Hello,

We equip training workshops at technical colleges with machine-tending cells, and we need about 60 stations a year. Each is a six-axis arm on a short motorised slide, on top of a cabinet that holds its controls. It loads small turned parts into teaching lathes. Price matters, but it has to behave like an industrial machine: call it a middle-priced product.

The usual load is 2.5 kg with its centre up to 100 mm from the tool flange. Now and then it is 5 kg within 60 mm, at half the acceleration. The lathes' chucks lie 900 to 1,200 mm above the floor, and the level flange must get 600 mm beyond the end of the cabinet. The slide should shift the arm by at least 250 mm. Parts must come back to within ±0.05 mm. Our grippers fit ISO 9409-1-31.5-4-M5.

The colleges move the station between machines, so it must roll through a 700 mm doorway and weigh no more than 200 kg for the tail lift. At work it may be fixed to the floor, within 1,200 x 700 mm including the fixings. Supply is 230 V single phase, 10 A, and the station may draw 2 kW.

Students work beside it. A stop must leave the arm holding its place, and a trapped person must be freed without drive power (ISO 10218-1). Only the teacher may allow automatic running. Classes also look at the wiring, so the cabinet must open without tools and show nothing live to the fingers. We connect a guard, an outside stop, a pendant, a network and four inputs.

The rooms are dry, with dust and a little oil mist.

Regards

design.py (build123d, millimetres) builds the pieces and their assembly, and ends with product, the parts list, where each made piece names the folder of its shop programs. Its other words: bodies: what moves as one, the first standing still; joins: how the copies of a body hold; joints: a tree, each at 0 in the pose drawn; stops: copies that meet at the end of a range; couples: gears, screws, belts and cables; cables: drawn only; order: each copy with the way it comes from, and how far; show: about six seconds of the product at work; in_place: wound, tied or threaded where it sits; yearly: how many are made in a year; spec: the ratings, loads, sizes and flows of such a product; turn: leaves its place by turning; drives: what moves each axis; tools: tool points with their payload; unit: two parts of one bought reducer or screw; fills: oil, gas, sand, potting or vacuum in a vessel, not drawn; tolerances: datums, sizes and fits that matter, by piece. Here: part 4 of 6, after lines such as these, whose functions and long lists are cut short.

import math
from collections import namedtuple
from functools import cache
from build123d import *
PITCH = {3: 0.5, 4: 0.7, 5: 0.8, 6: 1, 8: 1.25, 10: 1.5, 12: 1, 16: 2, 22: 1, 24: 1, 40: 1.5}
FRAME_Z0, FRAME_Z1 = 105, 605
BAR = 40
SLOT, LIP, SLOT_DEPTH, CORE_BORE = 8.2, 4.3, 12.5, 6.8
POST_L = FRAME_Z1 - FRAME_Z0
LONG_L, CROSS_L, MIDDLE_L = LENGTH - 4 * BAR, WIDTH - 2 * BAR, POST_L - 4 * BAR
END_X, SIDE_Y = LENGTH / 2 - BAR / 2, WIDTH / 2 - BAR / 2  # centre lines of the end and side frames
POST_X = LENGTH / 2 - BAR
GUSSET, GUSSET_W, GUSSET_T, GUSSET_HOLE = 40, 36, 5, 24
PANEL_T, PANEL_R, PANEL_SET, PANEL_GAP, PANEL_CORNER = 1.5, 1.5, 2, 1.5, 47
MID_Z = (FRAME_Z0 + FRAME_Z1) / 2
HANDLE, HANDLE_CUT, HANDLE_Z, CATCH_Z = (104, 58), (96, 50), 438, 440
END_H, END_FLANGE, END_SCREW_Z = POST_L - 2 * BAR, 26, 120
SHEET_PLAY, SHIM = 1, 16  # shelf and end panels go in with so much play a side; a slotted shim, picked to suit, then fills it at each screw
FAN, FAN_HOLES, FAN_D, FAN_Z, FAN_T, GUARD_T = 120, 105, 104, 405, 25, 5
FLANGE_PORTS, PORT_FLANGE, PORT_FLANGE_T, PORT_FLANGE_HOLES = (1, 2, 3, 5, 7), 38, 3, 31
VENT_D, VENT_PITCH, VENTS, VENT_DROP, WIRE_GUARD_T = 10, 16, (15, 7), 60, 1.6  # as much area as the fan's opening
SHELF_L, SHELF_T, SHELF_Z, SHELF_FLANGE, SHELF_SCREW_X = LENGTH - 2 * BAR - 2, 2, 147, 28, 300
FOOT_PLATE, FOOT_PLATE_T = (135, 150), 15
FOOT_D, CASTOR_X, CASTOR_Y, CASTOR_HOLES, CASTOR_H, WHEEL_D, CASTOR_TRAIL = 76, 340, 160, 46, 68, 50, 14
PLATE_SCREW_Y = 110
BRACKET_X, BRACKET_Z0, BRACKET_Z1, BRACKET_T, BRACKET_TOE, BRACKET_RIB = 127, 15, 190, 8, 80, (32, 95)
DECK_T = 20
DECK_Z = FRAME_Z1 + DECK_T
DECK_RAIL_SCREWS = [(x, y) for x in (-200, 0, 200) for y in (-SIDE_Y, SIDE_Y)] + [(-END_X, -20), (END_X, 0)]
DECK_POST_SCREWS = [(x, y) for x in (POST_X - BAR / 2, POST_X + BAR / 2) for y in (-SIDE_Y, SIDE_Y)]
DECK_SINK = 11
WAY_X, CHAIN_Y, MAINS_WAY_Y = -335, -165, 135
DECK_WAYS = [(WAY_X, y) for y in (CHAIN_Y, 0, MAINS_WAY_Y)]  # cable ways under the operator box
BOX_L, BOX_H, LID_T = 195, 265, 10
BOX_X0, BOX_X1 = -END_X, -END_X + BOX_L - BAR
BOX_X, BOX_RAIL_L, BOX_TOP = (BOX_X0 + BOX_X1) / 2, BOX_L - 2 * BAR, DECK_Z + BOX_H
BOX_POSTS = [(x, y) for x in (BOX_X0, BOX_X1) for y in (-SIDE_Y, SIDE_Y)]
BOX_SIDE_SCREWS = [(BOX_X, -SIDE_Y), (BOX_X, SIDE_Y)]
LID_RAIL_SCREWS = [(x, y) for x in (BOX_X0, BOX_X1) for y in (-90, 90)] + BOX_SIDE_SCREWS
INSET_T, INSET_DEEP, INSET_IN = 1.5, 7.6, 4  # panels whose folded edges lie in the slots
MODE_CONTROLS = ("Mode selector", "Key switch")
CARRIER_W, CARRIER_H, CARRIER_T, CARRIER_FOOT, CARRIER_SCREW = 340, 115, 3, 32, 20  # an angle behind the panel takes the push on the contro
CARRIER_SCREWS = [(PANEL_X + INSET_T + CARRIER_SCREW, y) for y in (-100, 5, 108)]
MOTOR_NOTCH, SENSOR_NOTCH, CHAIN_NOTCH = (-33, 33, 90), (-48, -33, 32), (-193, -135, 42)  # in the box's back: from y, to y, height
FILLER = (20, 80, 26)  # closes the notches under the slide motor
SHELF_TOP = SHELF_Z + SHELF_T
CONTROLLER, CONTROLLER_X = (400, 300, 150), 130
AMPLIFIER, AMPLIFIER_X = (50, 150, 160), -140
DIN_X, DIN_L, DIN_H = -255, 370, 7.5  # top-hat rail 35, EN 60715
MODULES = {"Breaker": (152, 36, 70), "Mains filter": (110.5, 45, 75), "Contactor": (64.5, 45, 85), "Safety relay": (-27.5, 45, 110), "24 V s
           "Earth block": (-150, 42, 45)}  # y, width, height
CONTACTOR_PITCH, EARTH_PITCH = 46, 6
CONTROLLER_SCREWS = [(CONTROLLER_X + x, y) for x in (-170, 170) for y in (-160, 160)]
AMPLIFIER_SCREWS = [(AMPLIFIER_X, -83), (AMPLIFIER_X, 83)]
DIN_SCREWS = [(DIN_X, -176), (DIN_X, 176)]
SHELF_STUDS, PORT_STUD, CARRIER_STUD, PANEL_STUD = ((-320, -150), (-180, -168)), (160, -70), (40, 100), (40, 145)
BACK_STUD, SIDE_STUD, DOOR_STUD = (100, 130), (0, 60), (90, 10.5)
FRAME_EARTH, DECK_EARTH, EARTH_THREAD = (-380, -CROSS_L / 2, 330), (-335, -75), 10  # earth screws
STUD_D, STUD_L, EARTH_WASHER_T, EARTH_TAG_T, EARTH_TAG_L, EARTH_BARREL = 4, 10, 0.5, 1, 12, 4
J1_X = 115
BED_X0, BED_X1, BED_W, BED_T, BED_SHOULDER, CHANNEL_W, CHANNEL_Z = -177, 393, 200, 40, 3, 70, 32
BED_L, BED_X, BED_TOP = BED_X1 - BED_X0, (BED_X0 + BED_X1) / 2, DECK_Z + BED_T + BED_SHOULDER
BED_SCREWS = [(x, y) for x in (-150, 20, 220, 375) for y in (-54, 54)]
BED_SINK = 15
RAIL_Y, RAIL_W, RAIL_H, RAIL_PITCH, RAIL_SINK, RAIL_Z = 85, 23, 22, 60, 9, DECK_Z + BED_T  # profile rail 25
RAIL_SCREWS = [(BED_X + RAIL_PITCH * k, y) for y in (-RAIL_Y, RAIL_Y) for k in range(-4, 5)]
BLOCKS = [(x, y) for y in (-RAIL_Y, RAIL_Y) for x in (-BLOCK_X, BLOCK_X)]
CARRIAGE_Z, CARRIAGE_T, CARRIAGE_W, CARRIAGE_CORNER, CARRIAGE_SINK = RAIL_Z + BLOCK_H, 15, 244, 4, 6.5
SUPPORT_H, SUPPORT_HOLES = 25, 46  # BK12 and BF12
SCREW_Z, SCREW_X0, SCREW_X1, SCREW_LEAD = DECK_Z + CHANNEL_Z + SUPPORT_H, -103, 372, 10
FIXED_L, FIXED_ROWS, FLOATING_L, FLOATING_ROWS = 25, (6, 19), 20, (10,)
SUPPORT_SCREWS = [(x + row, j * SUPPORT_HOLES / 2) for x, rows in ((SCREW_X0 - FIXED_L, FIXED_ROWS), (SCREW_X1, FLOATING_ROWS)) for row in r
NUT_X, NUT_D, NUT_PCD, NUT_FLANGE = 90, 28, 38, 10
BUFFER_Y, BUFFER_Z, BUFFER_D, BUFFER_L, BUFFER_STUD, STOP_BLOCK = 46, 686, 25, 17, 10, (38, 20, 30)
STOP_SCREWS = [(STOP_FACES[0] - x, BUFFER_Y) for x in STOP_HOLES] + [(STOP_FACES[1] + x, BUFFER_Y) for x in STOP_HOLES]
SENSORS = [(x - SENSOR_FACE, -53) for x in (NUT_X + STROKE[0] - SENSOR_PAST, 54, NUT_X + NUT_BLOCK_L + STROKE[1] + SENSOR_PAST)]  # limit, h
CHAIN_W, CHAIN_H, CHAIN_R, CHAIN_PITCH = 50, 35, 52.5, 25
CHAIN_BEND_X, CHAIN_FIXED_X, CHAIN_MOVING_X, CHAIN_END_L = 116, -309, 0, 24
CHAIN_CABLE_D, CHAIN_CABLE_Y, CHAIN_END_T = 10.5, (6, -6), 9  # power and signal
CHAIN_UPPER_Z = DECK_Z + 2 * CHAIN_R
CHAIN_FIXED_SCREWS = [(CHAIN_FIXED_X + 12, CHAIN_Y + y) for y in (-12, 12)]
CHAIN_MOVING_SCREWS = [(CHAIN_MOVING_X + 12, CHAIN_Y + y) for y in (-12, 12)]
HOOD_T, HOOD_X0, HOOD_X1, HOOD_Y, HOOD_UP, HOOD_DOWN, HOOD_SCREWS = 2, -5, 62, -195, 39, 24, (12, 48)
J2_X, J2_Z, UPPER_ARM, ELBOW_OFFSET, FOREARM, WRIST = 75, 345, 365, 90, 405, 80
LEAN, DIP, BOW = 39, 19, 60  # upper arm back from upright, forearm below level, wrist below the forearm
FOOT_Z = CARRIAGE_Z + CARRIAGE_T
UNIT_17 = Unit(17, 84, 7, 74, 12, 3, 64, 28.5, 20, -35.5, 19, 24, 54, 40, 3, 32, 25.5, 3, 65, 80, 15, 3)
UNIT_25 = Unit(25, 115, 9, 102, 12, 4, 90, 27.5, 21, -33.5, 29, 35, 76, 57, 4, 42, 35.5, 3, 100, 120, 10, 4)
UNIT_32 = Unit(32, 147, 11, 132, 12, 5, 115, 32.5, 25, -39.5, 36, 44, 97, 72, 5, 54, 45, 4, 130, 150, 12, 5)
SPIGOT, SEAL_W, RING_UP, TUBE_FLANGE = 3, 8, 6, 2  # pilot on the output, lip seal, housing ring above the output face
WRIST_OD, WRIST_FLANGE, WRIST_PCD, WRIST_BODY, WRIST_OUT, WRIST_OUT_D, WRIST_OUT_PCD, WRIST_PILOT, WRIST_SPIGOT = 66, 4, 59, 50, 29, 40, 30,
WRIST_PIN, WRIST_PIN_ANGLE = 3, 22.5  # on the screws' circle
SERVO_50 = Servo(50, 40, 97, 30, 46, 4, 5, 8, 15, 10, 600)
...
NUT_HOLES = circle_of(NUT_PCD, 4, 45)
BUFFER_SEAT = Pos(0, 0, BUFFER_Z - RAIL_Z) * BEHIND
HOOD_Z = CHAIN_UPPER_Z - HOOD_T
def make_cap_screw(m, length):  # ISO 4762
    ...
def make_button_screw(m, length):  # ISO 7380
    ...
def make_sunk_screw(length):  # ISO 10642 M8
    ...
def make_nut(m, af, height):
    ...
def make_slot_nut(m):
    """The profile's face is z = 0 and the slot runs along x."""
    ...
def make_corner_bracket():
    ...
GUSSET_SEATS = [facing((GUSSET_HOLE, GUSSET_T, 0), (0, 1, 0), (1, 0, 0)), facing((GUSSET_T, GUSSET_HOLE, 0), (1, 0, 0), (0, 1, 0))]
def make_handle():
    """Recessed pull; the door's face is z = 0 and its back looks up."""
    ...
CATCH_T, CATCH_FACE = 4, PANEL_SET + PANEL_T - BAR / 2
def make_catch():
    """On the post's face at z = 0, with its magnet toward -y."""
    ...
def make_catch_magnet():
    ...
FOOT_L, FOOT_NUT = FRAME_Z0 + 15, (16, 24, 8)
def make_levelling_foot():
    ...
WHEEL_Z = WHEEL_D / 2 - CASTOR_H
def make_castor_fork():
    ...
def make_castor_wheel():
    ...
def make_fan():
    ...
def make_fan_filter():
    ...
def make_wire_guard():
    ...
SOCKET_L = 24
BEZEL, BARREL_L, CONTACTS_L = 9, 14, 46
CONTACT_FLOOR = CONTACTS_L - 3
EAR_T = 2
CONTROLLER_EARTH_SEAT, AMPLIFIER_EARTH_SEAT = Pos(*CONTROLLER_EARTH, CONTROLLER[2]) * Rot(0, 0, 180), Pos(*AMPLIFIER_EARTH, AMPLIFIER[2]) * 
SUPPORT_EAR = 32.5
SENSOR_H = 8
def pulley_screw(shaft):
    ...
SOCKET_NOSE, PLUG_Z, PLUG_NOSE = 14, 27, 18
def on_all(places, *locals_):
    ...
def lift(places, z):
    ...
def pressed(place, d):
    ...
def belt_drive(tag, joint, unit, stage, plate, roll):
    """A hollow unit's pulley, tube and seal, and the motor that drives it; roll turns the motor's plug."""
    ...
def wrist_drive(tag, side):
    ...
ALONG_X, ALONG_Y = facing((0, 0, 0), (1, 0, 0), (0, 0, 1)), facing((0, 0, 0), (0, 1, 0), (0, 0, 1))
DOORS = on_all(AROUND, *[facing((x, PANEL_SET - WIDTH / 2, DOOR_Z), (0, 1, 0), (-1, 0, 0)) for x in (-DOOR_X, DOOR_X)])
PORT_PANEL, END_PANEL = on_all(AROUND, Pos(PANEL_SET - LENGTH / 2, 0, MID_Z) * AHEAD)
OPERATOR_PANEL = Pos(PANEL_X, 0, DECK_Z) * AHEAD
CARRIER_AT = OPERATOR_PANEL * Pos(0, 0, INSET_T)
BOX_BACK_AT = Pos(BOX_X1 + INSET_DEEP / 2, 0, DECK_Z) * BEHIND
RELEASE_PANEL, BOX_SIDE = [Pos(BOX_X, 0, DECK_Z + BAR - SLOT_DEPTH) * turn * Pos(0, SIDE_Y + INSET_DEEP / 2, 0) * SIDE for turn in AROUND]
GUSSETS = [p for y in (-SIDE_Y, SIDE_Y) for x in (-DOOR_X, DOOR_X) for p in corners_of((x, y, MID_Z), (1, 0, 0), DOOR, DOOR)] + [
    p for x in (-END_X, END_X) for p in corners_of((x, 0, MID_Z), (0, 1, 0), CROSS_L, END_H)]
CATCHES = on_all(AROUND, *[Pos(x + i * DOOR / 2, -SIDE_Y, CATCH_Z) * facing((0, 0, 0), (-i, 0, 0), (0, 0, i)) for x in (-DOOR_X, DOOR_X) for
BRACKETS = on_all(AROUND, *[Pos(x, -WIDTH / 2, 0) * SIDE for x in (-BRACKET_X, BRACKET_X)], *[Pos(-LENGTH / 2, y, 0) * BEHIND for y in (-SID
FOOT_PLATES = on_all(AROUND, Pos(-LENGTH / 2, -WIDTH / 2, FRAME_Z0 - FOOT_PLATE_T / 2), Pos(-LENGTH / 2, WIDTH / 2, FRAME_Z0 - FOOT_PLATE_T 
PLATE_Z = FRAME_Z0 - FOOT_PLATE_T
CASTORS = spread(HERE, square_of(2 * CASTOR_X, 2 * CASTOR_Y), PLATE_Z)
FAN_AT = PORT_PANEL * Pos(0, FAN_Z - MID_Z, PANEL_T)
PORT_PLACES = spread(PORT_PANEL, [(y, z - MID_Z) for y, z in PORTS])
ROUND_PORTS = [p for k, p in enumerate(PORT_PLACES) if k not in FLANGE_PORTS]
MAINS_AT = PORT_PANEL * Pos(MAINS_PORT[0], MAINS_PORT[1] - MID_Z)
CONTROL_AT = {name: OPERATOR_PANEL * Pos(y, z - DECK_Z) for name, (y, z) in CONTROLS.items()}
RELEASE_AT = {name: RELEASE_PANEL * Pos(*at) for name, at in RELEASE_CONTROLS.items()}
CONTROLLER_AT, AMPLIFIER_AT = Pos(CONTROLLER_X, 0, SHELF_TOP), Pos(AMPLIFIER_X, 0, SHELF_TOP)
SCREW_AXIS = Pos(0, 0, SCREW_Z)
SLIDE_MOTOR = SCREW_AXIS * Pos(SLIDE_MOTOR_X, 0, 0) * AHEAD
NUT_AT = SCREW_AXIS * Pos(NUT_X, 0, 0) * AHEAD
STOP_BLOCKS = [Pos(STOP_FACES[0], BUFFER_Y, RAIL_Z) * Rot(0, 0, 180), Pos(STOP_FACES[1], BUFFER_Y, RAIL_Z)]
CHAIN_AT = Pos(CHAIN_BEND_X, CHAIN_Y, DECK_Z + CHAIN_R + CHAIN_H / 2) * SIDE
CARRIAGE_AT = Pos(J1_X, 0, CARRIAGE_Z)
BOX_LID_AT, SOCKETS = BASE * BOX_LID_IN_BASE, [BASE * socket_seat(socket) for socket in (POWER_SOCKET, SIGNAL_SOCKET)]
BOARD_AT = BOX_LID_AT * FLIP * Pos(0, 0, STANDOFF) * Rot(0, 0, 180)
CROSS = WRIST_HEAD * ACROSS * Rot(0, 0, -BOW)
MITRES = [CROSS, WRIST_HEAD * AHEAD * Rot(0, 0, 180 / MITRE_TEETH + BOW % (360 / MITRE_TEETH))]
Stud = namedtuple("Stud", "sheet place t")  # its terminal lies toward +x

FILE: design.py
STUDS = [*[Stud("Shelf-1", Pos(*at, SHELF_Z) * Rot(0, 0, 180), SHELF_T) for at in SHELF_STUDS], Stud("Port panel-1", PORT_PANEL * Pos(*PORT_STUD) * Rot(0, 0, 90), PANEL_T),
         Stud("Control carrier-1", CARRIER_AT * Pos(*CARRIER_STUD) * Rot(0, 0, -90), CARRIER_T), Stud("Operator panel-1", OPERATOR_PANEL * Pos(*PANEL_STUD) * Rot(0, 0, -90), INSET_T),
         Stud("End panel-1", END_PANEL * Pos(*PORT_STUD) * Rot(0, 0, 90), PANEL_T), Stud("Box back-1", BOX_BACK_AT * Pos(*BACK_STUD) * Rot(0, 0, -90), INSET_T),
         *[Stud(sheet, p * Pos(*SIDE_STUD) * Rot(0, 0, -90), INSET_T) for sheet, p in (("Release panel-1", RELEASE_PANEL), ("Box side-1", BOX_SIDE))],
         *[Stud(f"Door-{k + 1}", p * DOOR_STUD_AT, PANEL_T) for k, p in enumerate(DOORS)]]
STUD_SEATS = [s.place * Pos(0, 0, s.t) for s in STUDS]
EARTH_SCREW_SEATS = [facing(FRAME_EARTH, (0, 1, 0), (0, 0, -1)), Pos(*DECK_EARTH, DECK_Z) * Rot(0, 0, 90), BASE * BASE_EARTH_SEAT * Rot(0, 0, -90),
                     CONTROLLER_AT * CONTROLLER_EARTH_SEAT, AMPLIFIER_AT * AMPLIFIER_EARTH_SEAT, ARM * ARM_EARTH_SEAT]
EARTH_SEATS = STUD_SEATS + EARTH_SCREW_SEATS
COUPLER_BRACKET_AT = ARM * Pos(COUPLER_X, 0, COUPLER_FLOOR) * AHEAD
J2_STOP_AT = BASE * J2_STOP_IN_TURRET
DOWEL_LINE = math.degrees(math.atan2(FOOT_DOWELS[1][1] - FOOT_DOWELS[0][1], FOOT_DOWELS[1][0] - FOOT_DOWELS[0][0]))
TEN_CLIPS, EIGHT_CLIPS = on_all([BASE], BASE_CLIP, TURRET_CLIP), on_all([ARM], *ARM_CLIPS) + [ELBOW * ELBOW_CLIP]
GLAND_AT = FORE * FORE_BACK * Pos(0, 0, FORE_WALL)
FLANGE_AT = J6 * Pos(0, 0, WRIST_OUT)
FORE_COVERS = [FORE * side * SIDE * Pos(0, 0, FORE_HALF) for side in (HERE, OTHER_SIDE)]


# Slot nuts: each place lies on a profile's face, with x along the slot
GUSSET_NUTS = lift(on_all(GUSSETS, *GUSSET_SEATS), -GUSSET_T)
BRACKET_NUTS = [p * Pos(0, z) * Rot(0, 0, 90 if k % 4 > 1 else 0) for k, p in enumerate(BRACKETS) for z in BRACKET_HOLES]
PLATE_NUTS = [facing((x, y, FRAME_Z0), (0, 0, -1), (0, 1, 0)) for x, y in square_of(2 * END_X, 2 * PLATE_SCREW_Y)]
DECK_NUTS = [facing((x, y, FRAME_Z1), (0, 0, 1), (1, 0, 0) if abs(y) == SIDE_Y else (0, 1, 0)) for x, y in DECK_RAIL_SCREWS]
BOX_NUTS = [facing((x, y, DECK_Z), (0, 0, -1), (1, 0, 0)) for x, y in BOX_SIDE_SCREWS]
LID_NUTS = [facing((x, y, BOX_TOP), (0, 0, 1), (1, 0, 0) if abs(y) == SIDE_Y else (0, 1, 0)) for x, y in LID_RAIL_SCREWS]
END_NUTS = [facing((x, j * CROSS_L / 2, MID_Z + z), (0, -j, 0), (0, 0, 1)) for x in (-END_X, END_X) for j in (-1, 1) for z in (-END_SCREW_Z, END_SCREW_Z)]
SHELF_NUTS = [facing((x, j * CROSS_L / 2, SHELF_SCREW_Z), (0, -j, 0), (1, 0, 0)) for x in (-SHELF_SCREW_X, SHELF_SCREW_X) for j in (-1, 1)]

AT = {
    # cabinet
    "Corner post": spread(HERE, square_of(2 * POST_X, 2 * SIDE_Y), MID_Z),
    "Long rail": [Pos(0, y, z) * ALONG_X for y in (-SIDE_Y, SIDE_Y) for z in (FRAME_Z0 + BAR, FRAME_Z1 - BAR)],
    "Cross rail": [Pos(x, 0, z) * ALONG_Y for x in (-END_X, END_X) for z in (FRAME_Z0 + BAR / 2, FRAME_Z1 - BAR / 2)],
    "Middle post": [Pos(0, y, MID_Z) for y in (-SIDE_Y, SIDE_Y)],
    "Corner bracket": GUSSETS,
    "Corner screw": lift(GUSSET_NUTS, GUSSET_T),
    "Slot nut M8": GUSSET_NUTS + BRACKET_NUTS + PLATE_NUTS + DECK_NUTS + BOX_NUTS + LID_NUTS,
    "Slot nut M5": END_NUTS + SHELF_NUTS + CATCHES, "Slot nut M4": EARTH_SCREW_SEATS[:1],
    "Foot plate": FOOT_PLATES,
    "Foot plate screw": spread(FLIP, [(x + dx, y) for x, y in square_of(2 * POST_X, 2 * SIDE_Y) for dx in (-BAR / 2, BAR / 2)], -PLATE_Z - SUNK),
    "Foot plate rail screw": lift(PLATE_NUTS, FOOT_PLATE_T),
    "Levelling foot": spread(HERE, square_of(2 * POST_X, 2 * SIDE_Y)),
    "Foot lock nut": spread(HERE, square_of(2 * POST_X, 2 * SIDE_Y), PLATE_Z - FOOT_NUT[2]),
    "Castor fork": CASTORS,
    "Castor wheel": on_all(CASTORS, Pos(-CASTOR_TRAIL, 0, WHEEL_Z) * SIDE),
    "Castor screw": on_all(CASTORS, *spread(FLIP, square_of(CASTOR_HOLES), 2.5)),
    "Bracket upright": BRACKETS,
    "Bracket toe": on_all(BRACKETS, facing((0, BRACKET_Z0, 0), (0, 1, 0), (-1, 0, 0))),
    "Bracket rib": on_all(BRACKETS, facing((BRACKET_T / 2, BRACKET_Z0 + BRACKET_T, BRACKET_T), (-1, 0, 0), (0, 0, 1))),
    "Bracket screw": lift(BRACKET_NUTS, BRACKET_T),
    "Door": DOORS,
    "Handle": on_all(DOORS, Pos(0, HANDLE_Z - DOOR_Z)),
    "Catch": CATCHES, "Catch magnet": CATCHES, "Catch screw": lift(CATCHES, CATCH_T),
    "Port panel": [PORT_PANEL], "End panel": [END_PANEL], "End panel screw": lift(END_NUTS, SHEET_PLAY + PANEL_T),
    "Fan filter": [FAN_AT], "Fan": lift([FAN_AT], GUARD_T),
    "Fan screw": spread(FAN_AT * FLIP, square_of(FAN_HOLES), PANEL_T), "Fan guard": lift([FAN_AT], GUARD_T + FAN_T), "Fan nut": spread(FAN_AT, square_of(FAN_HOLES), GUARD_T + FAN_T + WIRE_GUARD_T),
    "Flange socket": [PORT_PLACES[k] for k in FLANGE_PORTS], "Port screw": [p * FLIP for p in spread(PORT_PANEL, PORT_SCREWS)],
    "Port socket": ROUND_PORTS, "Port nut": lift(ROUND_PORTS, PANEL_T), "Mains socket": [MAINS_AT], "Mains nut": lift([MAINS_AT], PANEL_T),
    "Shelf": [Pos(0, 0, SHELF_Z)], "Shelf screw": lift(SHELF_NUTS, SHEET_PLAY + SHELF_T),
    "Shim": [facing(p.position, Plane(p).z_dir, (p.position.X, 0, 0)) for p in END_NUTS] + [facing(p.position, Plane(p).z_dir, (0, 0, -1)) for p in SHELF_NUTS],
    "Controller": [CONTROLLER_AT], "Slide amplifier": [AMPLIFIER_AT], "DIN rail": [Pos(DIN_X, 0, SHELF_TOP)],
    "Unit screw": spread(HERE, CONTROLLER_SCREWS + AMPLIFIER_SCREWS, SHELF_TOP + EAR_T) + spread(HERE, DIN_SCREWS, SHELF_TOP + 1),
    "Clinch nut": [p * FLIP for p in spread(HERE, SHELF_CLINCHES, SHELF_Z)],
    "Earth stud": [s.place for s in STUDS], "Earth washer": STUD_SEATS + EARTH_SCREW_SEATS[1:], "Slot washer": EARTH_SCREW_SEATS[:1], "Earth terminal": lift(EARTH_SEATS, EARTH_WASHER_T),
    "Earth nut": lift(STUD_SEATS, EARTH_WASHER_T + EARTH_TAG_T), "Earth screw": lift(EARTH_SCREW_SEATS, EARTH_WASHER_T + EARTH_TAG_T),
    **{name: [Pos(DIN_X, y - CONTACTOR_PITCH * k, SHELF_TOP) for k in range(2 if name == "Contactor" else 1)] for name, (y, _, _) in MODULES.items()},
    "Deck": [Pos(0, 0, FRAME_Z1)], "Deck sleeve": spread(HERE, DECK_WAYS, FRAME_Z1),
    "Deck rail screw": lift(DECK_NUTS + BOX_NUTS, DECK_T - DECK_SINK),
    "Deck post screw": spread(HERE, DECK_POST_SCREWS, DECK_Z - DECK_SINK) + spread(FLIP, BOX_POSTS, -FRAME_Z1 - DECK_SINK),
    # operator box
    "Box post": spread(HERE, BOX_POSTS, DECK_Z + BOX_H / 2),
    "Box rail": [Pos(BOX_X, y, z) * ALONG_X for z in (DECK_Z + BAR / 2, BOX_TOP - BAR / 2) for y in (-SIDE_Y, SIDE_Y)],
    "Box cross rail": [Pos(x, 0, BOX_TOP - BAR / 2) * ALONG_Y for x in (BOX_X0, BOX_X1)],
    "Operator panel": [OPERATOR_PANEL], "Box back": [BOX_BACK_AT], "Box side": [BOX_SIDE], "Release panel": [RELEASE_PANEL],
    "Notch filler": [Pos(BOX_BACK_AT.position.X, (SENSOR_NOTCH[0] + MOTOR_NOTCH[1]) / 2, DECK_Z)],
    "Box lid": [Pos(BOX_X, 0, BOX_TOP)],
    "Lid post screw": spread(HERE, BOX_POSTS, BOX_TOP + LID_T - SUNK), "Lid rail screw": lift(LID_NUTS, LID_T - SUNK),
    **{name: [p] for name, p in (CONTROL_AT | RELEASE_AT).items()},
    **{f"{name} head": [p * FLIP * Pos(0, 0, BEZEL)] for name, p in (CONTROL_AT | RELEASE_AT).items()},
    "Contact block": lift([CONTROL_AT[name] for name in ("Main switch", "Start button", "Reset button")], INSET_T + CARRIER_T) + lift([RELEASE_AT["Release button"]], INSET_T),
    "Stop contact block": lift([CONTROL_AT["Emergency stop"]], INSET_T + CARRIER_T),
    "Mode contact block": lift([CONTROL_AT[name] for name in MODE_CONTROLS], INSET_T + CARRIER_T), "Brake selector block": lift([RELEASE_AT["Brake selector"]], INSET_T),
    "Control carrier": [CARRIER_AT], "Carrier screw": spread(HERE, CARRIER_SCREWS, DECK_Z + CARRIER_T),
    # slide
    "Bed": [Pos(0, 0, DECK_Z)], "Bed screw": spread(HERE, BED_SCREWS, BED_TOP - BED_SINK),
    "Guide rail": [Pos(BED_X, y, RAIL_Z) for y in (-RAIL_Y, RAIL_Y)], "Rail screw": spread(HERE, RAIL_SCREWS, RAIL_Z + RAIL_H - RAIL_SINK),
    "Guide block": spread(Pos(J1_X, 0, RAIL_Z), BLOCKS),
    "Carriage": [CARRIAGE_AT], "Carriage screw": spread(CARRIAGE_AT, CARRIAGE_SUNK, CARRIAGE_T - CARRIAGE_SINK),
    "Ball screw": [SCREW_AXIS * Pos(SCREW_X0, 0, 0) * AHEAD], "Ball nut": [NUT_AT], "Nut block": [NUT_AT], "Nut screw": spread(NUT_AT * FLIP, NUT_HOLES, NUT_FLANGE),
    **{f"Fixed support{part}": [SCREW_AXIS * Pos(SCREW_X0 - FIXED_L, 0, 0) * AHEAD] for part in ("", " sleeve")},
    **{f"Floating support{part}": [SCREW_AXIS * Pos(SCREW_X1, 0, 0) * AHEAD] for part in ("", " sleeve")},
    "Lock nut": [SCREW_AXIS * Pos(SCREW_X0 - FIXED_L - 8, 0, 0) * AHEAD],
    "Support screw": spread(HERE, SUPPORT_SCREWS, SCREW_Z - SUPPORT_H + SUPPORT_EAR),
    "Coupling": [SLIDE_MOTOR * Pos(0, 0, SERVO_400.shaft_l - 14)],
    "Motor mount": [SLIDE_MOTOR], "Mount screw": spread(SLIDE_MOTOR * Rot(0, 180, 0), MOUNT_HOLES),
    "Slide motor": [SLIDE_MOTOR], "Slide motor shaft": [SLIDE_MOTOR], "Slide motor screw": spread(SLIDE_MOTOR * FLIP, circle_of(SERVO_400.pcd, 4, 45), SERVO_400.ear),
    "Stop block": STOP_BLOCKS, "Stop block screw": spread(HERE, STOP_SCREWS, RAIL_Z + STOP_BLOCK[2]), "Buffer": on_all(STOP_BLOCKS, BUFFER_SEAT),
    "Sensor": spread(HERE, SENSORS, BED_TOP), "Sensor screw": spread(HERE, SENSORS, BED_TOP + SENSOR_H - 3.5),
    "Chain run": [CHAIN_AT], "Chain bend": [CHAIN_AT],
    "Chain deck screw": spread(HERE, CHAIN_FIXED_SCREWS, DECK_Z + 4),
    "Chain bracket": [Pos(0, 0, HOOD_Z)],
    "Chain bracket screw": lift(on_all([CARRIAGE_AT], *HOOD_SEATS), HOOD_T), "Chain end screw": [p * FLIP for p in spread(HERE, CHAIN_MOVING_SCREWS, HOOD_Z)],
    # base
    "Base": [BASE], "Foot bolt": spread(BASE, square_of(2 * FOOT_BOLTS), FOOT_SEAT),
    "Foot dowel": [BASE * Pos(*FOOT_DOWELS[0], -DOWEL_L / 2)], "Foot diamond pin": [BASE * Pos(*FOOT_DOWELS[1], -DOWEL_L / 2) * Rot(0, 0, DOWEL_LINE)],
    "Connector lid": [BOX_LID_AT], "Connector lid screw": spread(BOX_LID_AT, BOX_SCREWS, BOX_LID_T),
    "Battery board": [BOARD_AT], "Standoff": spread(BOX_LID_AT * FLIP, square_of(*BOARD_HOLES)),
    "Board screw": spread(BOARD_AT, square_of(*BOARD_HOLES), BOARD_T) + spread(BOX_LID_AT, square_of(*BOARD_HOLES), BOX_LID_T),
    "Power socket": SOCKETS[:1], "Power plug": SOCKETS[:1], "Signal socket": SOCKETS[1:], "Signal plug": SOCKETS[1:],
    "Service lid": [BASE * SERVICE_IN_BASE], "Service lid screw": lift(on_all([BASE], *SERVICE_HOLES), BOX_LID_T),
    "Socket screw": lift(on_all([BASE], *socket_holes(POWER_SOCKET), *socket_holes(SIGNAL_SOCKET)), SOCKET_FLANGE_T),
    "Harness clip": TEN_CLIPS, "Small harness clip": EIGHT_CLIPS, "Cable holder": on_all([BASE], *CHAIN_CLIPS),
    "Clip screw": lift([clip_seat(p, TEN_CLIP) for p in TEN_CLIPS] + [clip_seat(p, EIGHT_CLIP) for p in EIGHT_CLIPS] + on_all([BASE], *CHAIN_CLIP_SEATS), CLIP_LEG),
    **belt_drive("J1", J1, UNIT_32, STAGE_1, PLATE_J1, 90),
    # turret and upper arm
    "Turret": [BASE], "Turret cover": [BASE], "Turret cover screw": lift(on_all([BASE], *TURRET_COVER_SEATS), COVER_GRIP),
    "Turret stay screw": lift(on_all([BASE], *TURRET_STAY_SEATS), STAY_GRIP),
    "J1 stop pin": [BASE * J1_PIN_SEAT * Pos(0, 0, -J1_PIN_DEEP)], "J1 stop sleeve": [BASE * J1_PIN_SEAT],
    "J2 stop": [J2_STOP_AT], "J2 stop screw": spread(J2_STOP_AT, J2_STOP_SCREWS, J2_STOP[2]), "J2 stop dowel": lift([J2_STOP_AT], -J2_STOP_PIN[2]),
    "J2 stop bumper": [J2_STOP_AT * facing((1.5, j * J2_STOP[1] / 2, J2_STOP[2] / 2), (0, j, 0), (1, 0, 0)) for j in (-1, 1)],
    **belt_drive("J2", J2, UNIT_32, STAGE_2, PLATE_80, -90),
    "J2 reducer output": [ARM * J2_OUT * Pos(0, 0, -UNIT_32.out)], "J2 output screw": output_holes(UNIT_32, ARM * J2_OUT, UNIT_32.grip), "J2 dowel": pressed(output_pin(UNIT_32, ARM * J2_OUT) * FLIP, UNIT_32.pin),
    "Upper arm": [ARM], "Arm cover": lift([ARM], ARM_DEPTH), "Arm cover screw": spread(ARM * FLIP, ARM_SCREWS, -ARM_SCREW_SINK),
    "Coupler bracket": [COUPLER_BRACKET_AT], "Coupler bracket screw": lift(on_all([ARM], *COUPLER_SEATS), COUPLER_T),
    "Harness coupler": spread(COUPLER_BRACKET_AT, COUPLER_HOLES[:2]), "Signal coupler": spread(COUPLER_BRACKET_AT, COUPLER_HOLES[2:]),
    # elbow
    "Elbow": [ELBOW], "Elbow cover": [ELBOW], "Elbow cover screw": lift(on_all([ELBOW], *ELBOW_COVER_SEATS), COVER_GRIP),

    "Motor cover": [ELBOW * HATCH_IN_ELBOW], "Motor cover screw": lift(on_all([ELBOW], *HATCH_SEATS), COVER_GRIP),
    **belt_drive("J3", J3, UNIT_25, STAGE_3, PLATE_60, 90),
    "J3 reducer output": [ARM * J3_OUT * Pos(0, 0, -UNIT_25.out)], "J3 output screw": output_holes(UNIT_25, ARM * J3_OUT, UNIT_25.grip), "J3 dowel": pressed(output_pin(UNIT_25, ARM * J3_OUT) * FLIP, UNIT_25.pin),
    **belt_drive("J4", J4, UNIT_17, STAGE_4, PLATE_J4, 90),
    "J4 flange screw": [p * FLIP for p in flange_holes(UNIT_17, J4 * Pos(0, 0, -J4_WALL))], "J4 seal": lift([J4], NOSE_SEAL_Z),
    "J4 nose": [J4], "J4 mark": [J4 * NOSE_MARK * Pos(0, 0, -MARK_DEPTH)], "J4 shaft": lift([J4], UNIT_17.out),
    "J4 bearing inner": lift([J4], J4_BEARING_Z), "J4 bearing outer": lift([J4], J4_BEARING_Z),
    # forearm and wrist
    "Forearm": [FORE], "Forearm screw": spread(FORE * FORE_BACK, J4_SHAFT_HOLES, FORE_WALL), "Forearm plug": [FORE * Pos(FORK_X + 0.6, 0, 0) * AHEAD],
    "Gland insert": lift([FORE * FORE_BACK], SPIGOT), "Gland plate": [GLAND_AT], "Gland screw": spread(GLAND_AT, GLAND_SCREWS, GLAND_PLATE_T),
    "Forearm cover": FORE_COVERS, "Forearm cover screw": on_all(FORE_COVERS, *spread(HERE, FORE_SCREWS + FORE_REAR_SCREWS, COVER_GRIP)),
    "Forearm dowel": pressed(FORE * FORE_BACK * FORE_PIN_AT, UNIT_17.pin), "J5 dowel": pressed(wrist_pin(45, WRIST_HEAD * ACROSS, -J5_OUT_Y) * FLIP, WRIST_PIN),
    "J6 dowel": pressed(wrist_pin(0, FLANGE_AT) * FLIP, WRIST_PIN),
    **wrist_drive("J5", HERE), **wrist_drive("J6", OTHER_SIDE),
    "J5 reducer housing": [J5], "J5 reducer output": [J5 * Rot(0, 0, BOW)], "J5 reducer input": [J5], "J5 flange screw": spread(J5 * FLIP, circle_of(WRIST_PCD, 6)),
    "Wrist head": [WRIST_HEAD], "J5 output screw": spread(WRIST_HEAD * ACROSS, J5_OUT_HOLES, HEAD_FLOOR),
    "Trunnion set screw": [WRIST_HEAD * TRUNNION_SCREW * Pos(0, 0, (TRUNNION_D - TRUNNION_PLAY) / 2 + 12 - HEAD_R)],
    "Trunnion": [CROSS], "Cross shaft": [CROSS], "Mitre gear": MITRES, "Mitre set screw": on_all(MITRES, Pos(4 - SHAFT_FLAT + 4, 0, MITRE_SCREW) * AHEAD),
    **{f"Cross bearing {ring}": on_all([CROSS], Pos(0, 0, TRUNNION_Y0), Pos(0, 0, TRUNNION_Y1 - CROSS_BEARING[2])) for ring in ("inner", "outer")},
    "J5 bearing inner": lift([CROSS], J5_BEARING_Y), "J5 bearing outer": lift([CROSS], J5_BEARING_Y),
    "Bearing retainer": [FORE * RETAINER], "Retainer screw": spread(FORE * RETAINER, RETAINER_HOLES, RETAINER_T),
    "J6 reducer housing": [J6], "J6 reducer output": [J6], "J6 reducer input": lift(MITRES[1:], J6_SEAT), "Mitre spacer": lift(MITRES[1:], MITRE_BACK),
    "Wrist cap": [J6], "J6 flange screw": spread(J6, circle_of(WRIST_PCD, 6, 30), WRIST_FLANGE + CAP_GRIP),
    "Tool flange": [FLANGE_AT], "J6 output screw": spread(FLANGE_AT, J6_OUT_HOLES, FLANGE_GRIP),
}
for part in ("motor plate", "cable tube"):
    AT[f"Size 25 {part}"] = AT.pop(f"J3 {part}")
AT["Wrist motor plate"] = AT.pop("J5 motor plate") + AT.pop("J6 motor plate")


# ---------------------------------------------------------------- cable ways

def xyz(v):
    return [round(c, 3) for c in v]


def point(place, x=0, y=0, z=0):
    return (place * Pos(x, y, z)).position


def move(place, *step):
    return point(place, *step) - place.position


def way(place, direction=(0, 0, 1)):
    return xyz(move(place, *direction))


def leg(body, place, *corners):
    return [(body, point(place, *c)) for c in corners]


def stations(corners, radius, across=None):
    """Straight runs joined by bends: a plane across the way at each end, and before and after each bend."""
    runs = [(b[1] - a[1]).normalized() for a, b in zip(corners, corners[1:])]
    across = Plane(origin=(0, 0, 0), x_dir=across, z_dir=runs[0]).x_dir
    planes = [(corners[0][0], Plane(corners[0][1], across, runs[0]))]
    for (body, at), before, after in zip(corners[1:], runs, runs[1:]):
        turn = before.get_angle(after)
        reach = radius * tan(turn / 2)
        planes.append((body, Plane(at - before * reach, across, before)))
        if turn > 0.1:
            across = across.rotate(Axis((0, 0, 0), before.cross(after)), turn)
            planes.append((body, Plane(at + after * reach, across, after)))
    return planes + [(corners[-1][0], Plane(corners[-1][1], across, runs[-1]))]


def along(planes, aside=0, angle=0):
    """A lead's points; in a bundle it lies aside of the middle, at that angle."""
    return [[body, xyz(point(p.location, aside * cos(angle), aside * sin(angle))), xyz(p.z_dir)] for body, p in planes]


def cable(d, corners, finish="black rubber"):
    return {"d": d, "finish": finish, "through": along(stations(corners, BEND * d))}


def branch(through, d, ahead, *corners):
    """A lead leaves its bundle: straight on to a first corner, and then by the others."""
    body, start, heading = through[-1]
    return through + cable(d, [(body, Vector(p)) for p in (start, Vector(start) + Vector(heading) * ahead, *corners)])["through"][1:]


def from_socket(socket, aside=0, angle=0):
    return along([("carriage", Plane(BASE * socket_seat(socket) * Pos(0, 0, -SOCKET_DEEP) * FLIP))], aside, angle)


def plug_of(tag, servo, side, out=0):
    return point(AT[f"{tag} motor"][0], servo.flange / 2 + PLUG_OUT + out, 0, PLUG_BACK - servo.length + side * PLUG_PITCH / 2)


def coupler_end(tag, side, end):
    place = AT["Harness coupler" if side == POWER else "Signal coupler"][tag in ("J3", "J4")]
    return [["upper arm", xyz(point(place, side * (2.5 if tag in ("J3", "J5") else -2.5), 0, end * COUPLER[2] / 2)), way(place)]]


def ten_seat(tag, side):
    return TEN_SEATS[tag][0], side * TEN_SEATS[tag][1]


def eight_seat(tag, side):
    return (0, 0) if (tag, side) == ("J4", SIGNAL) else (EIGHT_R, side * EIGHT_SEATS[tag])


def through_j1(tag, side):
    seat = ten_seat(tag, side)
    return along(BASE_RUN, *seat) if side == POWER else from_socket(SIGNAL_SOCKET, *seat) + along(BASE_RUN[2:], *seat)


def through_j3(tag, side):
    return coupler_end(tag, side, 1) + along(UPPER_ARM_RUN + ELBOW_RUN, *eight_seat(tag, side))


def harness(through, d=LEAD_D):
    return {"d": d, "finish": "black rubber", "through": through}


def to_j1(side):
    start = from_socket(POWER_SOCKET, 9.4, 180) if side == POWER else from_socket(SIGNAL_SOCKET, 5.5, -90)
    return harness(start + along(J1_RUN, side * PLUG_PITCH / 2), BIG_LEAD_D if side == POWER else LEAD_D)


def to_j2(side):
    d, under = BIG_LEAD_D if side == POWER else LEAD_D, plug_of("J2", SERVO_750, side, 28 - 3 * side)
    return harness(branch(through_j1("J2", side), d, 20, under + Vector(52, 0, 0), under, plug_of("J2", SERVO_750, side)), d)


def to_coupler(tag, side):
    return harness(through_j1(tag, side) + along(TURRET_RUN[1:], *ten_seat(tag, side)) + along(SHOULDER_RUN, *eight_seat(tag, side)) + coupler_end(tag, side, -1))


def to_arm_earth():
    """From the supply side of the upper power coupler, so that it stays on when the coupler is parted."""
    start = along([("upper arm", Plane(AT["Harness coupler"][1] * Pos(-7, 0, -COUPLER[2] / 2) * FLIP))])
    return {"d": 2, "finish": "green rubber", "through": branch(start, 2, 8, Vector(ARM_TAG) + move(ARM, 9), ARM_TAG)}


def to_j3(side):
    return harness(branch(through_j3("J3", side), LEAD_D, 18, plug_of("J3", SERVO_200, -side, 50), plug_of("J3", SERVO_200, -side)))


def to_j4(side):
    end = plug_of("J4", SERVO_100, side, -PLUG_OUT / 2) - move(ELBOW, 0, 0, SLIM_PLUG[0] / 2)
    return harness(through_j3("J4", side) + [["elbow", xyz(end), way(ELBOW)]])


def to_wrist(tag, side):
    angle = side * FOUR_SEATS[tag]
    return harness(through_j3(tag, side) + along(WRIST_RUN[1:3], *eight_seat(tag, side)) + along(WRIST_RUN[4:] + TUBE_RUN[:1], FOUR_R, angle) + along(TUBE_RUN[1:], GLAND_PCD / 2, angle)
                   + along(SLACK_LOOPS[tag][1:], side * GLAND_ASIDE))


def lead(d, *corners, finish="grey rubber"):
    return cable(d, leg("frame", HERE, *corners), finish=finish)


def terminal(name, side, dy=0):
    return DIN_X + 33 * side, MODULES[name][0] + dy, SHELF_TOP + MODULES[name][2] - 22


def top_terminal(name, side, dy=0):
    return DIN_X + 14 * side, MODULES[name][0] + dy, SHELF_TOP + MODULES[name][2]


def contactor(k, side, dy=0):
    return terminal("Contactor", side, dy - k * CONTACTOR_PITCH)


def relay(side, dy):
    return terminal("Safety relay", side, dy)


def hop(d, a, b, z, out=0, finish="grey rubber"):
    """Up from one terminal, across, and down to another; out sets the run across in front of the row."""
    across = [(x - out, y, z) for x, y, _ in (a, b) if out]
    return lead(d, a, (*a[:2], z), *across, (*b[:2], z), b, finish=finish)


def controller_top(x, y):
    return CONTROLLER_X - CONTROLLER[0] / 2 + x, y, SHELF_TOP + CONTROLLER[2]


def amplifier_top(y):
    return AMPLIFIER_X, y, SHELF_TOP + AMPLIFIER[2]


def from_control(d, name, dz, down, z, end):
    """From a control's contact block down through the deck to a terminal."""
    start = point(CONTROL_AT[name], 0, dz, INSET_T + CARRIER_T + CONTACTS_L)
    return lead(d, tuple(start), (down[0], start.Y, start.Z), (*down, DECK_Z + 4), (*down, z), (*end[:2], z), end)


def from_release(d, name, dx, dz, down, z, end):
    start = point(RELEASE_AT[name], dx, dz, INSET_T + CONTACT_FLOOR)
    return lead(d, tuple(start), (start.X, down[1], start.Z), (*down, DECK_Z + 4), (*down, z), (*end[:2], z), end)


def link(d, a, b, out):
    """From one contact block to the next."""
    return cable(d, leg("frame", a, (0, 0, 0), (0, 0, out)) + leg("frame", b, (0, 0, out), (0, 0, 0)), "grey rubber")


def through_chain(socket, y):
    """At the arm it runs under the connector box, through its holder, and up into its plug."""
    low, high, under = DECK_Z + CHAIN_H / 2, CHAIN_UPPER_Z + CHAIN_H / 2, FOOT_Z + BOX_Z0 - CLIP_WALL - CHAIN_CLIP / 2
    start, x = controller_top(20, CHAIN_Y + y + 40), socket.position.X
    fixed = lead(CHAIN_CABLE_D, start, (*start[:2], 460), (WAY_X, CHAIN_Y + y, 460), (WAY_X, CHAIN_Y + y, low), (CHAIN_FIXED_X + 30, CHAIN_Y + y, low), finish="black rubber")
    nose = point(socket, 0, PLUG_NOSE, PLUG_Z)
    bend = [["carriage", xyz(point(CHAIN_AT, CHAIN_R * sin(a), -CHAIN_R * cos(a), -y)), xyz((cos(a), 0, sin(a)))] for a in (0, 60, 120)]
    moving = cable(CHAIN_CABLE_D, leg("carriage", HERE, (CHAIN_BEND_X, CHAIN_Y + y, high), (x, CHAIN_Y + y, high), (x, CHAIN_CLIP_Y - 23, under), (x, nose.Y, under), tuple(nose)))
    return {**fixed, "through": fixed["through"] + bend + moving["through"]}


def from_sensor(k):
    x, y = SENSORS[k]
    lane, z, low, down = y + 7.5 + 3.2 * k, BED_TOP + 1.8, DECK_Z + FILLER[2] + 1.8, (WAY_X + 3.5 * (k - 1), -18)
    end = controller_top(50 + 10 * k, -30)
    return lead(3, (x - 7, y, z), (x - 14, y, z), (x - 34, lane, z), (BED_X0 - 15, lane, z), (BED_X0 - 55, lane, low), (down[0], lane, low), (*down, DECK_Z + 10), (*down, 440), (*end[:2], 440), end)


def from_port(k, end=None, aside=0, z=485):
    start, end = point(PORT_PLACES[k], aside, 0, SOCKET_L), end or controller_top(110 + 20 * (k // 4), 20 * (1 - k % 4))
    x, z = start.X + 20 + 10 * (k // 4), z + 10 * (k // 4)
    return lead(5, tuple(start), (x, start.Y, start.Z), (x, start.Y, z), (*end[:2], z), end)


def earth_wire(tag, side, pole, *between, row=terminal):
    """From a ring terminal, by the corners between, and down into its own way of the earth block."""
    end = row("Earth block", side, EARTH_PITCH * pole)
    return lead(3, tag, *between, (*end[:2], between[-1][2]), end, finish="green rubber")


def earth_from_module(name, dy, pole, z):
    return hop(3, top_terminal(name, -1, dy), top_terminal("Earth block", -1, EARTH_PITCH * pole), z, finish="green rubber")


def earth_from_box(tag, pole, out, down, z):
    """Straight out from a sheet of the operator box, and down through the deck."""
    return earth_wire(tag, -1, pole, (*out, tag[2]), (*down, DECK_Z + 4), (*down, z))


def earth_from_door(tag, pole, z):
    """The rise is the slack with which a door is stood aside."""
    lane = math.copysign(CROSS_L / 2 - 12, tag[1])
    return earth_wire(tag, 1, pole, (tag[0], lane, tag[2]), (tag[0], lane, z), (DIN_X + 70, lane, z))


def from_fan(aside, finish):
    start, end = point(FAN_AT, aside - 42, -57, GUARD_T + FAN_T), terminal("Terminal block", -1, aside)
    return lead(1.6, tuple(start), (end[0], start.Y, start.Z), (*end[:2], start.Z), end, finish=finish)


# The harness, from the base's sockets through the bore of each joint. It is gripped on both sides of J1 to J4, so that only the run between two grips twists
BEND = 3.3  # radius of a bend, in diameters
POWER, SIGNAL = -1, 1  # the two halves of a bundle
TEN_SEATS = {"J2": (6, 22.5), "J6": (2.2, 90), "J5": (6.2, 67.5), "J3": (6.2, 112.5), "J4": (6.2, 157.5)}  # where a motor's leads lie in it: radius and angle
EIGHT_R, EIGHT_SEATS = 4.7, {"J6": 26, "J5": 77, "J3": 129, "J4": 180}
FOUR_R, FOUR_SEATS, GLAND_ASIDE = 3.2, {"J6": 45, "J5": 135}, GLAND_PCD / 2 * sin(45)
TEN_BEND, EIGHT_BEND, LOOP_BEND, LOOP_Y, LOOP_Z = 21, 19, 17.2, 38, 42
TURRET_CLIP_END = (TURRET_CLIP_R + CLIP_W / 2) / math.hypot(J2_X, TURRET_RUN_Y)
PAST_TURRET_CLIP = leg("turret", BASE, (J2_X * TURRET_CLIP_END, TURRET_RUN_Y * TURRET_CLIP_END, TURRET_RUN_Z))
PAST_ELBOW_CLIP = leg("elbow", ELBOW, (0, ELBOW_RUN_Y, ELBOW_CLIP_Z + CLIP_W / 2))
BASE_RUN = stations([("carriage", Vector(from_socket(POWER_SOCKET)[0][1]))] + leg("carriage", BASE, (POWER_SOCKET.x, POWER_SOCKET.x * tan(BASE_RUN_ANGLE), BASE_RUN_Z), (0, 0, BASE_RUN_Z), (0, 0, 120))
                    + leg("turret", BASE, (0, 0, TURRET_RUN_Z)) + PAST_TURRET_CLIP, TEN_BEND, (1, 0, 0))
J1_PLUG, BESIDE_J1_PLUG = plug_of("J1", SERVO_400, 0), plug_of("J1", SERVO_400, 0, 37)
J1_RUN = stations([("carriage", p) for p in (point(BASE, -120, 0, J1_PLUG.Z - FOOT_Z), Vector(J1_X + 10, BESIDE_J1_PLUG.Y, J1_PLUG.Z), BESIDE_J1_PLUG, J1_PLUG)], TEN_BEND, (0, 0, 1))
TURRET_RUN = stations(PAST_TURRET_CLIP + leg("turret", BASE, (J2_X, TURRET_RUN_Y, TURRET_RUN_Z), (J2_X, TURRET_RUN_Y, J2_Z), (J2_X, -35, J2_Z)), TEN_BEND, BASE_RUN[-1][1].x_dir)
SHOULDER_RUN = stations(leg("upper arm", ARM, (0, 0, 0), (0, 0, HARNESS_Z), (ARM_CLIP_X[0] + CLIP_W / 2, 0, HARNESS_Z)), EIGHT_BEND, way(ARM, (1, 0, 0)))
UPPER_ARM_RUN = stations(leg("upper arm", ARM, (COUPLER_X + 65, 0, HARNESS_Z), (UPPER_ARM, 0, HARNESS_Z), (UPPER_ARM, 0, 0)), EIGHT_BEND, way(ARM, (0, 0, -1)))
ELBOW_RUN = stations(leg("elbow", ELBOW, (0, 0, 0), (0, ELBOW_RUN_Y, 0)) + PAST_ELBOW_CLIP, EIGHT_BEND, way(ELBOW, (1, 0, 0)))
WRIST_RUN = stations(PAST_ELBOW_CLIP + leg("elbow", ELBOW, (0, ELBOW_RUN_Y, ELBOW_OFFSET), (58, 0, ELBOW_OFFSET), (80, 0, ELBOW_OFFSET)), EIGHT_BEND, way(ELBOW, (1, 0, 0)))
TUBE_RUN = stations(leg("forearm", FORE, (FORE_X0 - 30, 0, 0), (FORE_X0 + SPIGOT, 0, 0)), 0, way(FORE, (0, 1, 0)))
WRIST_PLUG_X, WRIST_PLUG_Y = WRIST_MOTOR_X - SERVO_50.flange / 2 - PLUG_OUT / 2, SERVO_50.length - PLUG_BACK - FORE_HALF
SLACK_LOOPS = {tag: stations(leg("forearm", FORE * side, (FORE_X0 + SPIGOT, -GLAND_ASIDE, 0), *[(WRIST_PLUG_X, y, z) for y, z in (
    (-GLAND_ASIDE, 0), (-LOOP_Y, 0), (-LOOP_Y, LOOP_Z), (WRIST_PLUG_Y, LOOP_Z), (WRIST_PLUG_Y, WRIST_MOTOR_Z + SLIM_PLUG[0] / 2 - 1))]), LOOP_BEND, way(FORE))
    for tag, side in (("J5", HERE), ("J6", OTHER_SIDE))}
SLIDE_PLUG = point(SLIDE_MOTOR, SERVO_400.flange / 2 + PLUG_OUT / 2, 0, PLUG_BACK - SERVO_400.length - 8)
MAINS_IN, SWITCH_IN = point(MAINS_AT, z=SOCKET_L), point(CONTROL_AT["Main switch"], 0, 13, INSET_T + CARRIER_T + CONTACTS_L)
INLET_TAG, SHELF_TAG, PORT_TAG, CARRIER_TAG, PANEL_TAG, END_TAG, BACK_TAG, FAR_TAG, NEAR_TAG, *DOOR_TAGS, FRAME_TAG, DECK_TAG, BASE_TAG, CONTROLLER_TAG, AMPLIFIER_TAG, ARM_TAG = [
    tuple(point(p, EARTH_TAG_L - 1, 0, EARTH_WASHER_T + EARTH_BARREL / 2)) for p in EARTH_SEATS]


# ---------------------------------------------------------------- words for the product

BLUE, LIGHT, LAVENDER_PAINT = "#19e3ea paint", "#d6cdd6 paint", "#b9bfe2 paint"
ALUMINIUM, LAVENDER = "#c8bec9 anodised", "#b9bfe2 anodised"


def made(folder, material, finish):
    return {"folder": folder, "material": material, "finish": finish}


def bought(name, material, finish, grams, threads=()):
    return {"bought": name, "material": material, "finish": finish, "grams": grams, **({"threads": list(threads)} if threads else {})}


def threads(places, m, depth, male=False):
    return [{"male": male, "d": m, "pitch": PITCH[m], "from": xyz(p.position), "to": xyz(point(p, z=-depth))} for p in places]


def servo_entry(s, shaft=False, keyed=True):
    end = "with key {0} x {0} x {1}, DIN 6885".format(KEYS[s.shaft][0], s.key_l) if keyed else "plain"
    name = f"AC servo motor {s.watts} W 200 V, flange {s.flange}, shaft {s.shaft} x {s.shaft_l} {end}, 24 V brake and absolute encoder"
    grams = round(0.006 * s.shaft ** 2 * (40 + s.shaft_l))
    return bought(name, "steel", "steel", grams) if shaft else bought(name, "aluminium", "black paint", s.grams - grams)


def unit_entry(u, ratio, part):
    name, grams = f"strain wave reducer, hollow unit {u.size}, {ratio} to 1, with crossed roller bearing", {17: (650, 200, 100), 25: (1450, 450, 200), 32: (3060, 900, 400)}[u.size]
    holes = ([], threads(output_holes(u, z=u.out), u.out_m, 2.5 * u.out_m), threads(spread(Pos(0, 0, u.low) * FLIP, circle_of(u.in_pcd, 6)), u.in_m, 5))
    return bought(name, "steel", "blackened steel", grams[part], holes[part])


def wrist_entry(ratio, part, start=0):
    holes = threads(spread(HERE, circle_of(WRIST_OUT_PCD, 4, start), WRIST_OUT), 4, 9) if part == 1 else ()
    return bought(f"strain wave reducer, short unit 14 with input shaft, {ratio} to 1, with crossed roller bearing", "steel", "blackened steel", (310, 100, 10)[part], holes)


def pulley_entry(stage, teeth, grams, shaft=0, keyed=True):
    root, keyed = teeth * stage.pitch / (2 * math.pi) - 2, shaft and keyed
    holes = threads([Pos(root, 0, stage.width / 2) * AHEAD], pulley_screw(shaft)[0], root - shaft / 2 - (KEYS[shaft][2] if keyed else 0)) if shaft else ()
    return bought(f"timing pulley HTD {stage.pitch}M, {teeth} teeth, for a {stage.belt} belt, finished bore{' and keyway' if keyed else ''}", "aluminium", "aluminium", grams, holes)


def belt_entry(stage):
    return bought(f"timing belt HTD {stage.pitch}M, {stage.belt} wide, endless, {stage.teeth * stage.pitch} long", "rubber", "black rubber", round(stage.teeth * stage.pitch ** 2 * stage.belt / 1300, 1))


def copy_of(name, k=0):
    return f"{name}-{k + 1}"


def every(*names):
    return [copy_of(name, k) for name in names for k in range(len(AT[name]))]


def parts(tag, names):
    return every(*[f"{tag} {name}" for name in names.split(", ")])


def hinge(name, on, moves, place, span=None, axis=(0, 0, 1)):
    return {"name": name, "type": "hinge", "on": on, "moves": moves, "at": xyz(place.position), "axis": way(place, axis), **({"range": list(span)} if span else {})}


def drive_joints(tag, on):
    return [hinge(f"{tag} input", on, f"{tag} input", AT[f"{tag} reducer input"][0]), hinge(f"{tag} rotor", on, f"{tag} rotor", AT[f"{tag} motor shaft"][0])]


def drive_couples(tag, ratio, wheel=None):
    return [{"follows": f"{tag} input", "drive": tag, "ratio": ratio, "between": parts(tag, "reducer input, reducer output"), "unit": True},
            {"follows": f"{tag} rotor", "drive": wheel or f"{tag} input", "between": parts(tag, "motor pulley, input pulley"), "belt": f"{tag} belt-1"}]


def drive(tag, rated, peak, speed):
    return {"joint": tag, "by": parts(tag, "motor, motor shaft"), "rated": rated, "peak": peak, "speed": speed, "brake": True}


def put(name, travel, direction=(0, 0, 1), only=None, also=()):
    """Steps for the copies of a piece, each from that direction of its own frame; also names the other parts of a unit."""
    steps = {}
    for k in only or range(len(AT[name])):
        steps.setdefault(tuple(way(AT[name][k], direction)), []).extend(copy_of(n, k) for n in (name, *also))
    return [{"put": copies, "from": list(heading), "travel": travel} for heading, copies in steps.items()]


def screws(*names, travel=30, only=None):
    return [step for name in names for step in put(name, travel, only=only)]


def reached(name, *moves):
    """Screws that are brought in from the side: each copy's moves follow from its place."""
    steps = {}
    for k, place in enumerate(AT[name]):
        steps.setdefault(tuple(tuple(xyz(m(place))) for m in moves), []).append(copy_of(name, k))
    return [{"put": copies, "path": [list(m) for m in path]} for path, copies in steps.items()]


def from_inside(name):
    """What goes on an end panel's inner side, through the open top."""
    return reached(name, lambda p: move(p, 0, 0, 40), lambda p: (math.copysign(60, -p.position.X), 0, 0), lambda p: (0, 0, 420))


def group(name, steps, heading, travel):
    return [{"group": name, "steps": steps}, {"put": [f"@{name}"], "from": list(heading), "travel": travel}]


def first(*copies):
    return [{"put": list(copies)}]


def with_nuts(name, k, heading, travel=100):
    """A profile, with the slot nuts slid into it from its end."""
    place, cells, length = AT[name][k], *PROFILES[name]
    inside = [(nut, i, (place.inverse() * p * Pos(0, 0, -LIP)).position) for nut in ("Slot nut M8", "Slot nut M5", "Slot nut M4") for i, p in enumerate(AT[nut])]
    nuts = [copy_of(nut, i) for nut, i, p in inside if abs(p.X) < cells * BAR / 2 and abs(p.Y) < BAR / 2 and abs(p.Z) < length / 2]
    if not nuts:
        return [{"put": [copy_of(name, k)], "from": list(heading), "travel": travel}]
    return group(f"{name} {k + 1} with nuts", first(copy_of(name, k)) + [{"put": nuts, "from": way(place), "travel": length}], heading, travel)


def outward(name, k, along):
    p = AT[name][k].position
    return (math.copysign(1, p.X), 0, 0) if along == "x" else (0, math.copysign(1, p.Y), 0)


def reducer_steps(tag):
    steps = first(*parts(tag, "reducer housing, reducer output, reducer input")) + put(f"{tag} input pulley", 20, DOWN) + screws(f"{tag} pulley screw")
    return group(f"{tag} reducer", steps, way(AT[f"{tag} reducer housing"][0]), 110)


def motor_steps(tag, plate, *path, belt=True):
    """The motor takes its plate and pulley on the bench; path is its way out. The belt goes on while the motor is still loose."""
    heading = way(AT[f"{tag} motor shaft"][0])
    steps = first(*parts(tag, "motor, motor shaft")) + [{"put": [plate], "from": heading, "travel": 40}] + screws(f"{tag} motor screw") + put(f"{tag} motor pulley", 40) + screws(f"{tag} motor set screw")
    return [{"group": f"{tag} motor unit", "steps": steps}, {"put": [f"@{tag} motor unit"], "path": [xyz(move) for move in path]},
            *(threaded_in(f"{tag} belt-1") if belt else []), *screws(f"{tag} plate screw", travel=16)]


def earth_steps(k):
    """The stud is pressed in from the sheet's far face."""
    return put("Earth stud", 15, DOWN, (k,)) + screws("Earth washer", "Earth terminal", "Earth nut", travel=15, only=(k,))


def earth_screw(k):
    """The copies on an earth screw, which follow those on the studs."""
    return [copy_of("Earth washer", len(STUDS) + k - 1) if k else "Slot washer-1", copy_of("Earth terminal", len(STUDS) + k), copy_of("Earth screw", k)]


def earth_screw_steps(k):
    return [{"put": [copy], "from": way(EARTH_SCREW_SEATS[k]), "travel": 15} for copy in earth_screw(k)]


def earthed(sheet):
    """A sheet with its earth studs, as the steps of a group."""
    return first(sheet) + [step for k, stud in enumerate(STUDS) if stud.sheet == sheet for step in earth_steps(k)]


def clips(*ks):
    """Clips with their screws, by the screws' numbers."""
    return [copy for k in ks for copy in (every("Harness clip", "Small harness clip", "Cable holder")[k], copy_of("Clip screw", k))]


def clip_steps(*ks):
    return [{"put": [copy], "from": way(AT["Clip screw"][k]), "travel": 30} for k in ks for copy in clips(k)]


def doweled_face(z, d):
    """The drawing's datums and positions for the two foot dowels' holes, d across, in the face at z."""
    holes = [[x + d / 2, y, FOOT_T / 2] for x, y in FOOT_DOWELS]
    return {"datums": [[0, 3 - FOOT_HALF, z], *holes], "features": [{"at": at, "size": "H7", "position": DOWEL_POSITION} for at in holes]}


def threaded_in(copy):
    return [{"put": [copy], "in_place": "threaded"}]


DOWN, ABOVE = (0, 0, -1), (0, 0, 1)
PROFILES = {"Corner post": (2, POST_L), "Long rail": (2, LONG_L), "Cross rail": (1, CROSS_L), "Middle post": (1, MIDDLE_L), "Box post": (1, BOX_H), "Box rail": (1, BOX_RAIL_L), "Box cross rail": (1, CROSS_L)}
ELBOW_ANGLE = LEAN + 90 + DIP  # between the upper arm's line and the forearm's
MOTOR, OUTPUT = "motor, motor screw, plate screw, belt", "reducer output, output screw, dowel"
FIXED = MOTOR + ", reducer housing, flange screw, seal"


if __name__ == "__main__":
    assembly = Compound(children=[
        *[at * make_corner_post() for at in AT["Corner post"]],  # Corner post
        *[at * make_long_rail() for at in AT["Long rail"]],  # Long rail
        *[at * make_middle_post() for at in AT["Middle post"]],  # Middle post
        *[at * make_cross_rail() for at in AT["Cross rail"]],  # Cross rail
        *[at * make_corner_bracket() for at in AT["Corner bracket"]],  # Corner bracket
        *[at * make_button_screw(8, 16) for at in AT["Corner screw"]],  # Corner screw
        *[at * make_slot_nut(8) for at in AT["Slot nut M8"]],  # Slot nut M8
        *[at * make_slot_nut(5) for at in AT["Slot nut M5"]],  # Slot nut M5
        AT["Slot nut M4"][0] * make_slot_nut(4),  # Slot nut M4-1
        *[at * make_foot_plate() for at in AT["Foot plate"]],  # Foot plate
        *[at * make_sunk_screw(30) for at in AT["Foot plate screw"]],  # Foot plate screw

        *[at * make_cap_screw(8, 25) for at in AT["Foot plate rail screw"]],  # Foot plate rail screw
        *[at * make_levelling_foot() for at in AT["Levelling foot"]],  # Levelling foot
        *[at * make_nut(*FOOT_NUT) for at in AT["Foot lock nut"]],  # Foot lock nut
        *[at * make_castor_fork() for at in AT["Castor fork"]],  # Castor fork
        *[at * make_castor_wheel() for at in AT["Castor wheel"]],  # Castor wheel
        *[at * make_button_screw(6, 12) for at in AT["Castor screw"]],  # Castor screw
        *[at * make_bracket_upright() for at in AT["Bracket upright"]],  # Bracket upright
        *[at * make_bracket_toe() for at in AT["Bracket toe"]],  # Bracket toe
        *[at * make_bracket_rib() for at in AT["Bracket rib"]],  # Bracket rib
        *[at * make_button_screw(8, 20) for at in AT["Bracket screw"]],  # Bracket screw
        *[at * make_door() for at in AT["Door"]],  # Door
        *[at * make_handle() for at in AT["Handle"]],  # Handle
        *[at * make_catch() for at in AT["Catch"]],  # Catch
        *[at * make_catch_magnet() for at in AT["Catch magnet"]],  # Catch magnet
        *[at * make_cap_screw(5, 16) for at in AT["Catch screw"]],  # Catch screw
        AT["Port panel"][0] * make_port_panel(),  # Port panel-1
        AT["End panel"][0] * make_end_panel(),  # End panel-1
        *[at * make_button_screw(5, 12) for at in AT["End panel screw"]],  # End panel screw
        AT["Fan filter"][0] * make_fan_filter(),  # Fan filter-1
        AT["Fan"][0] * make_fan(),  # Fan-1
        AT["Fan guard"][0] * make_wire_guard(),  # Fan guard-1
        *[at * make_button_screw(4, 40) for at in AT["Fan screw"]],  # Fan screw
        *[at * make_nut(4, 7, 5) for at in AT["Fan nut"]],  # Fan nut
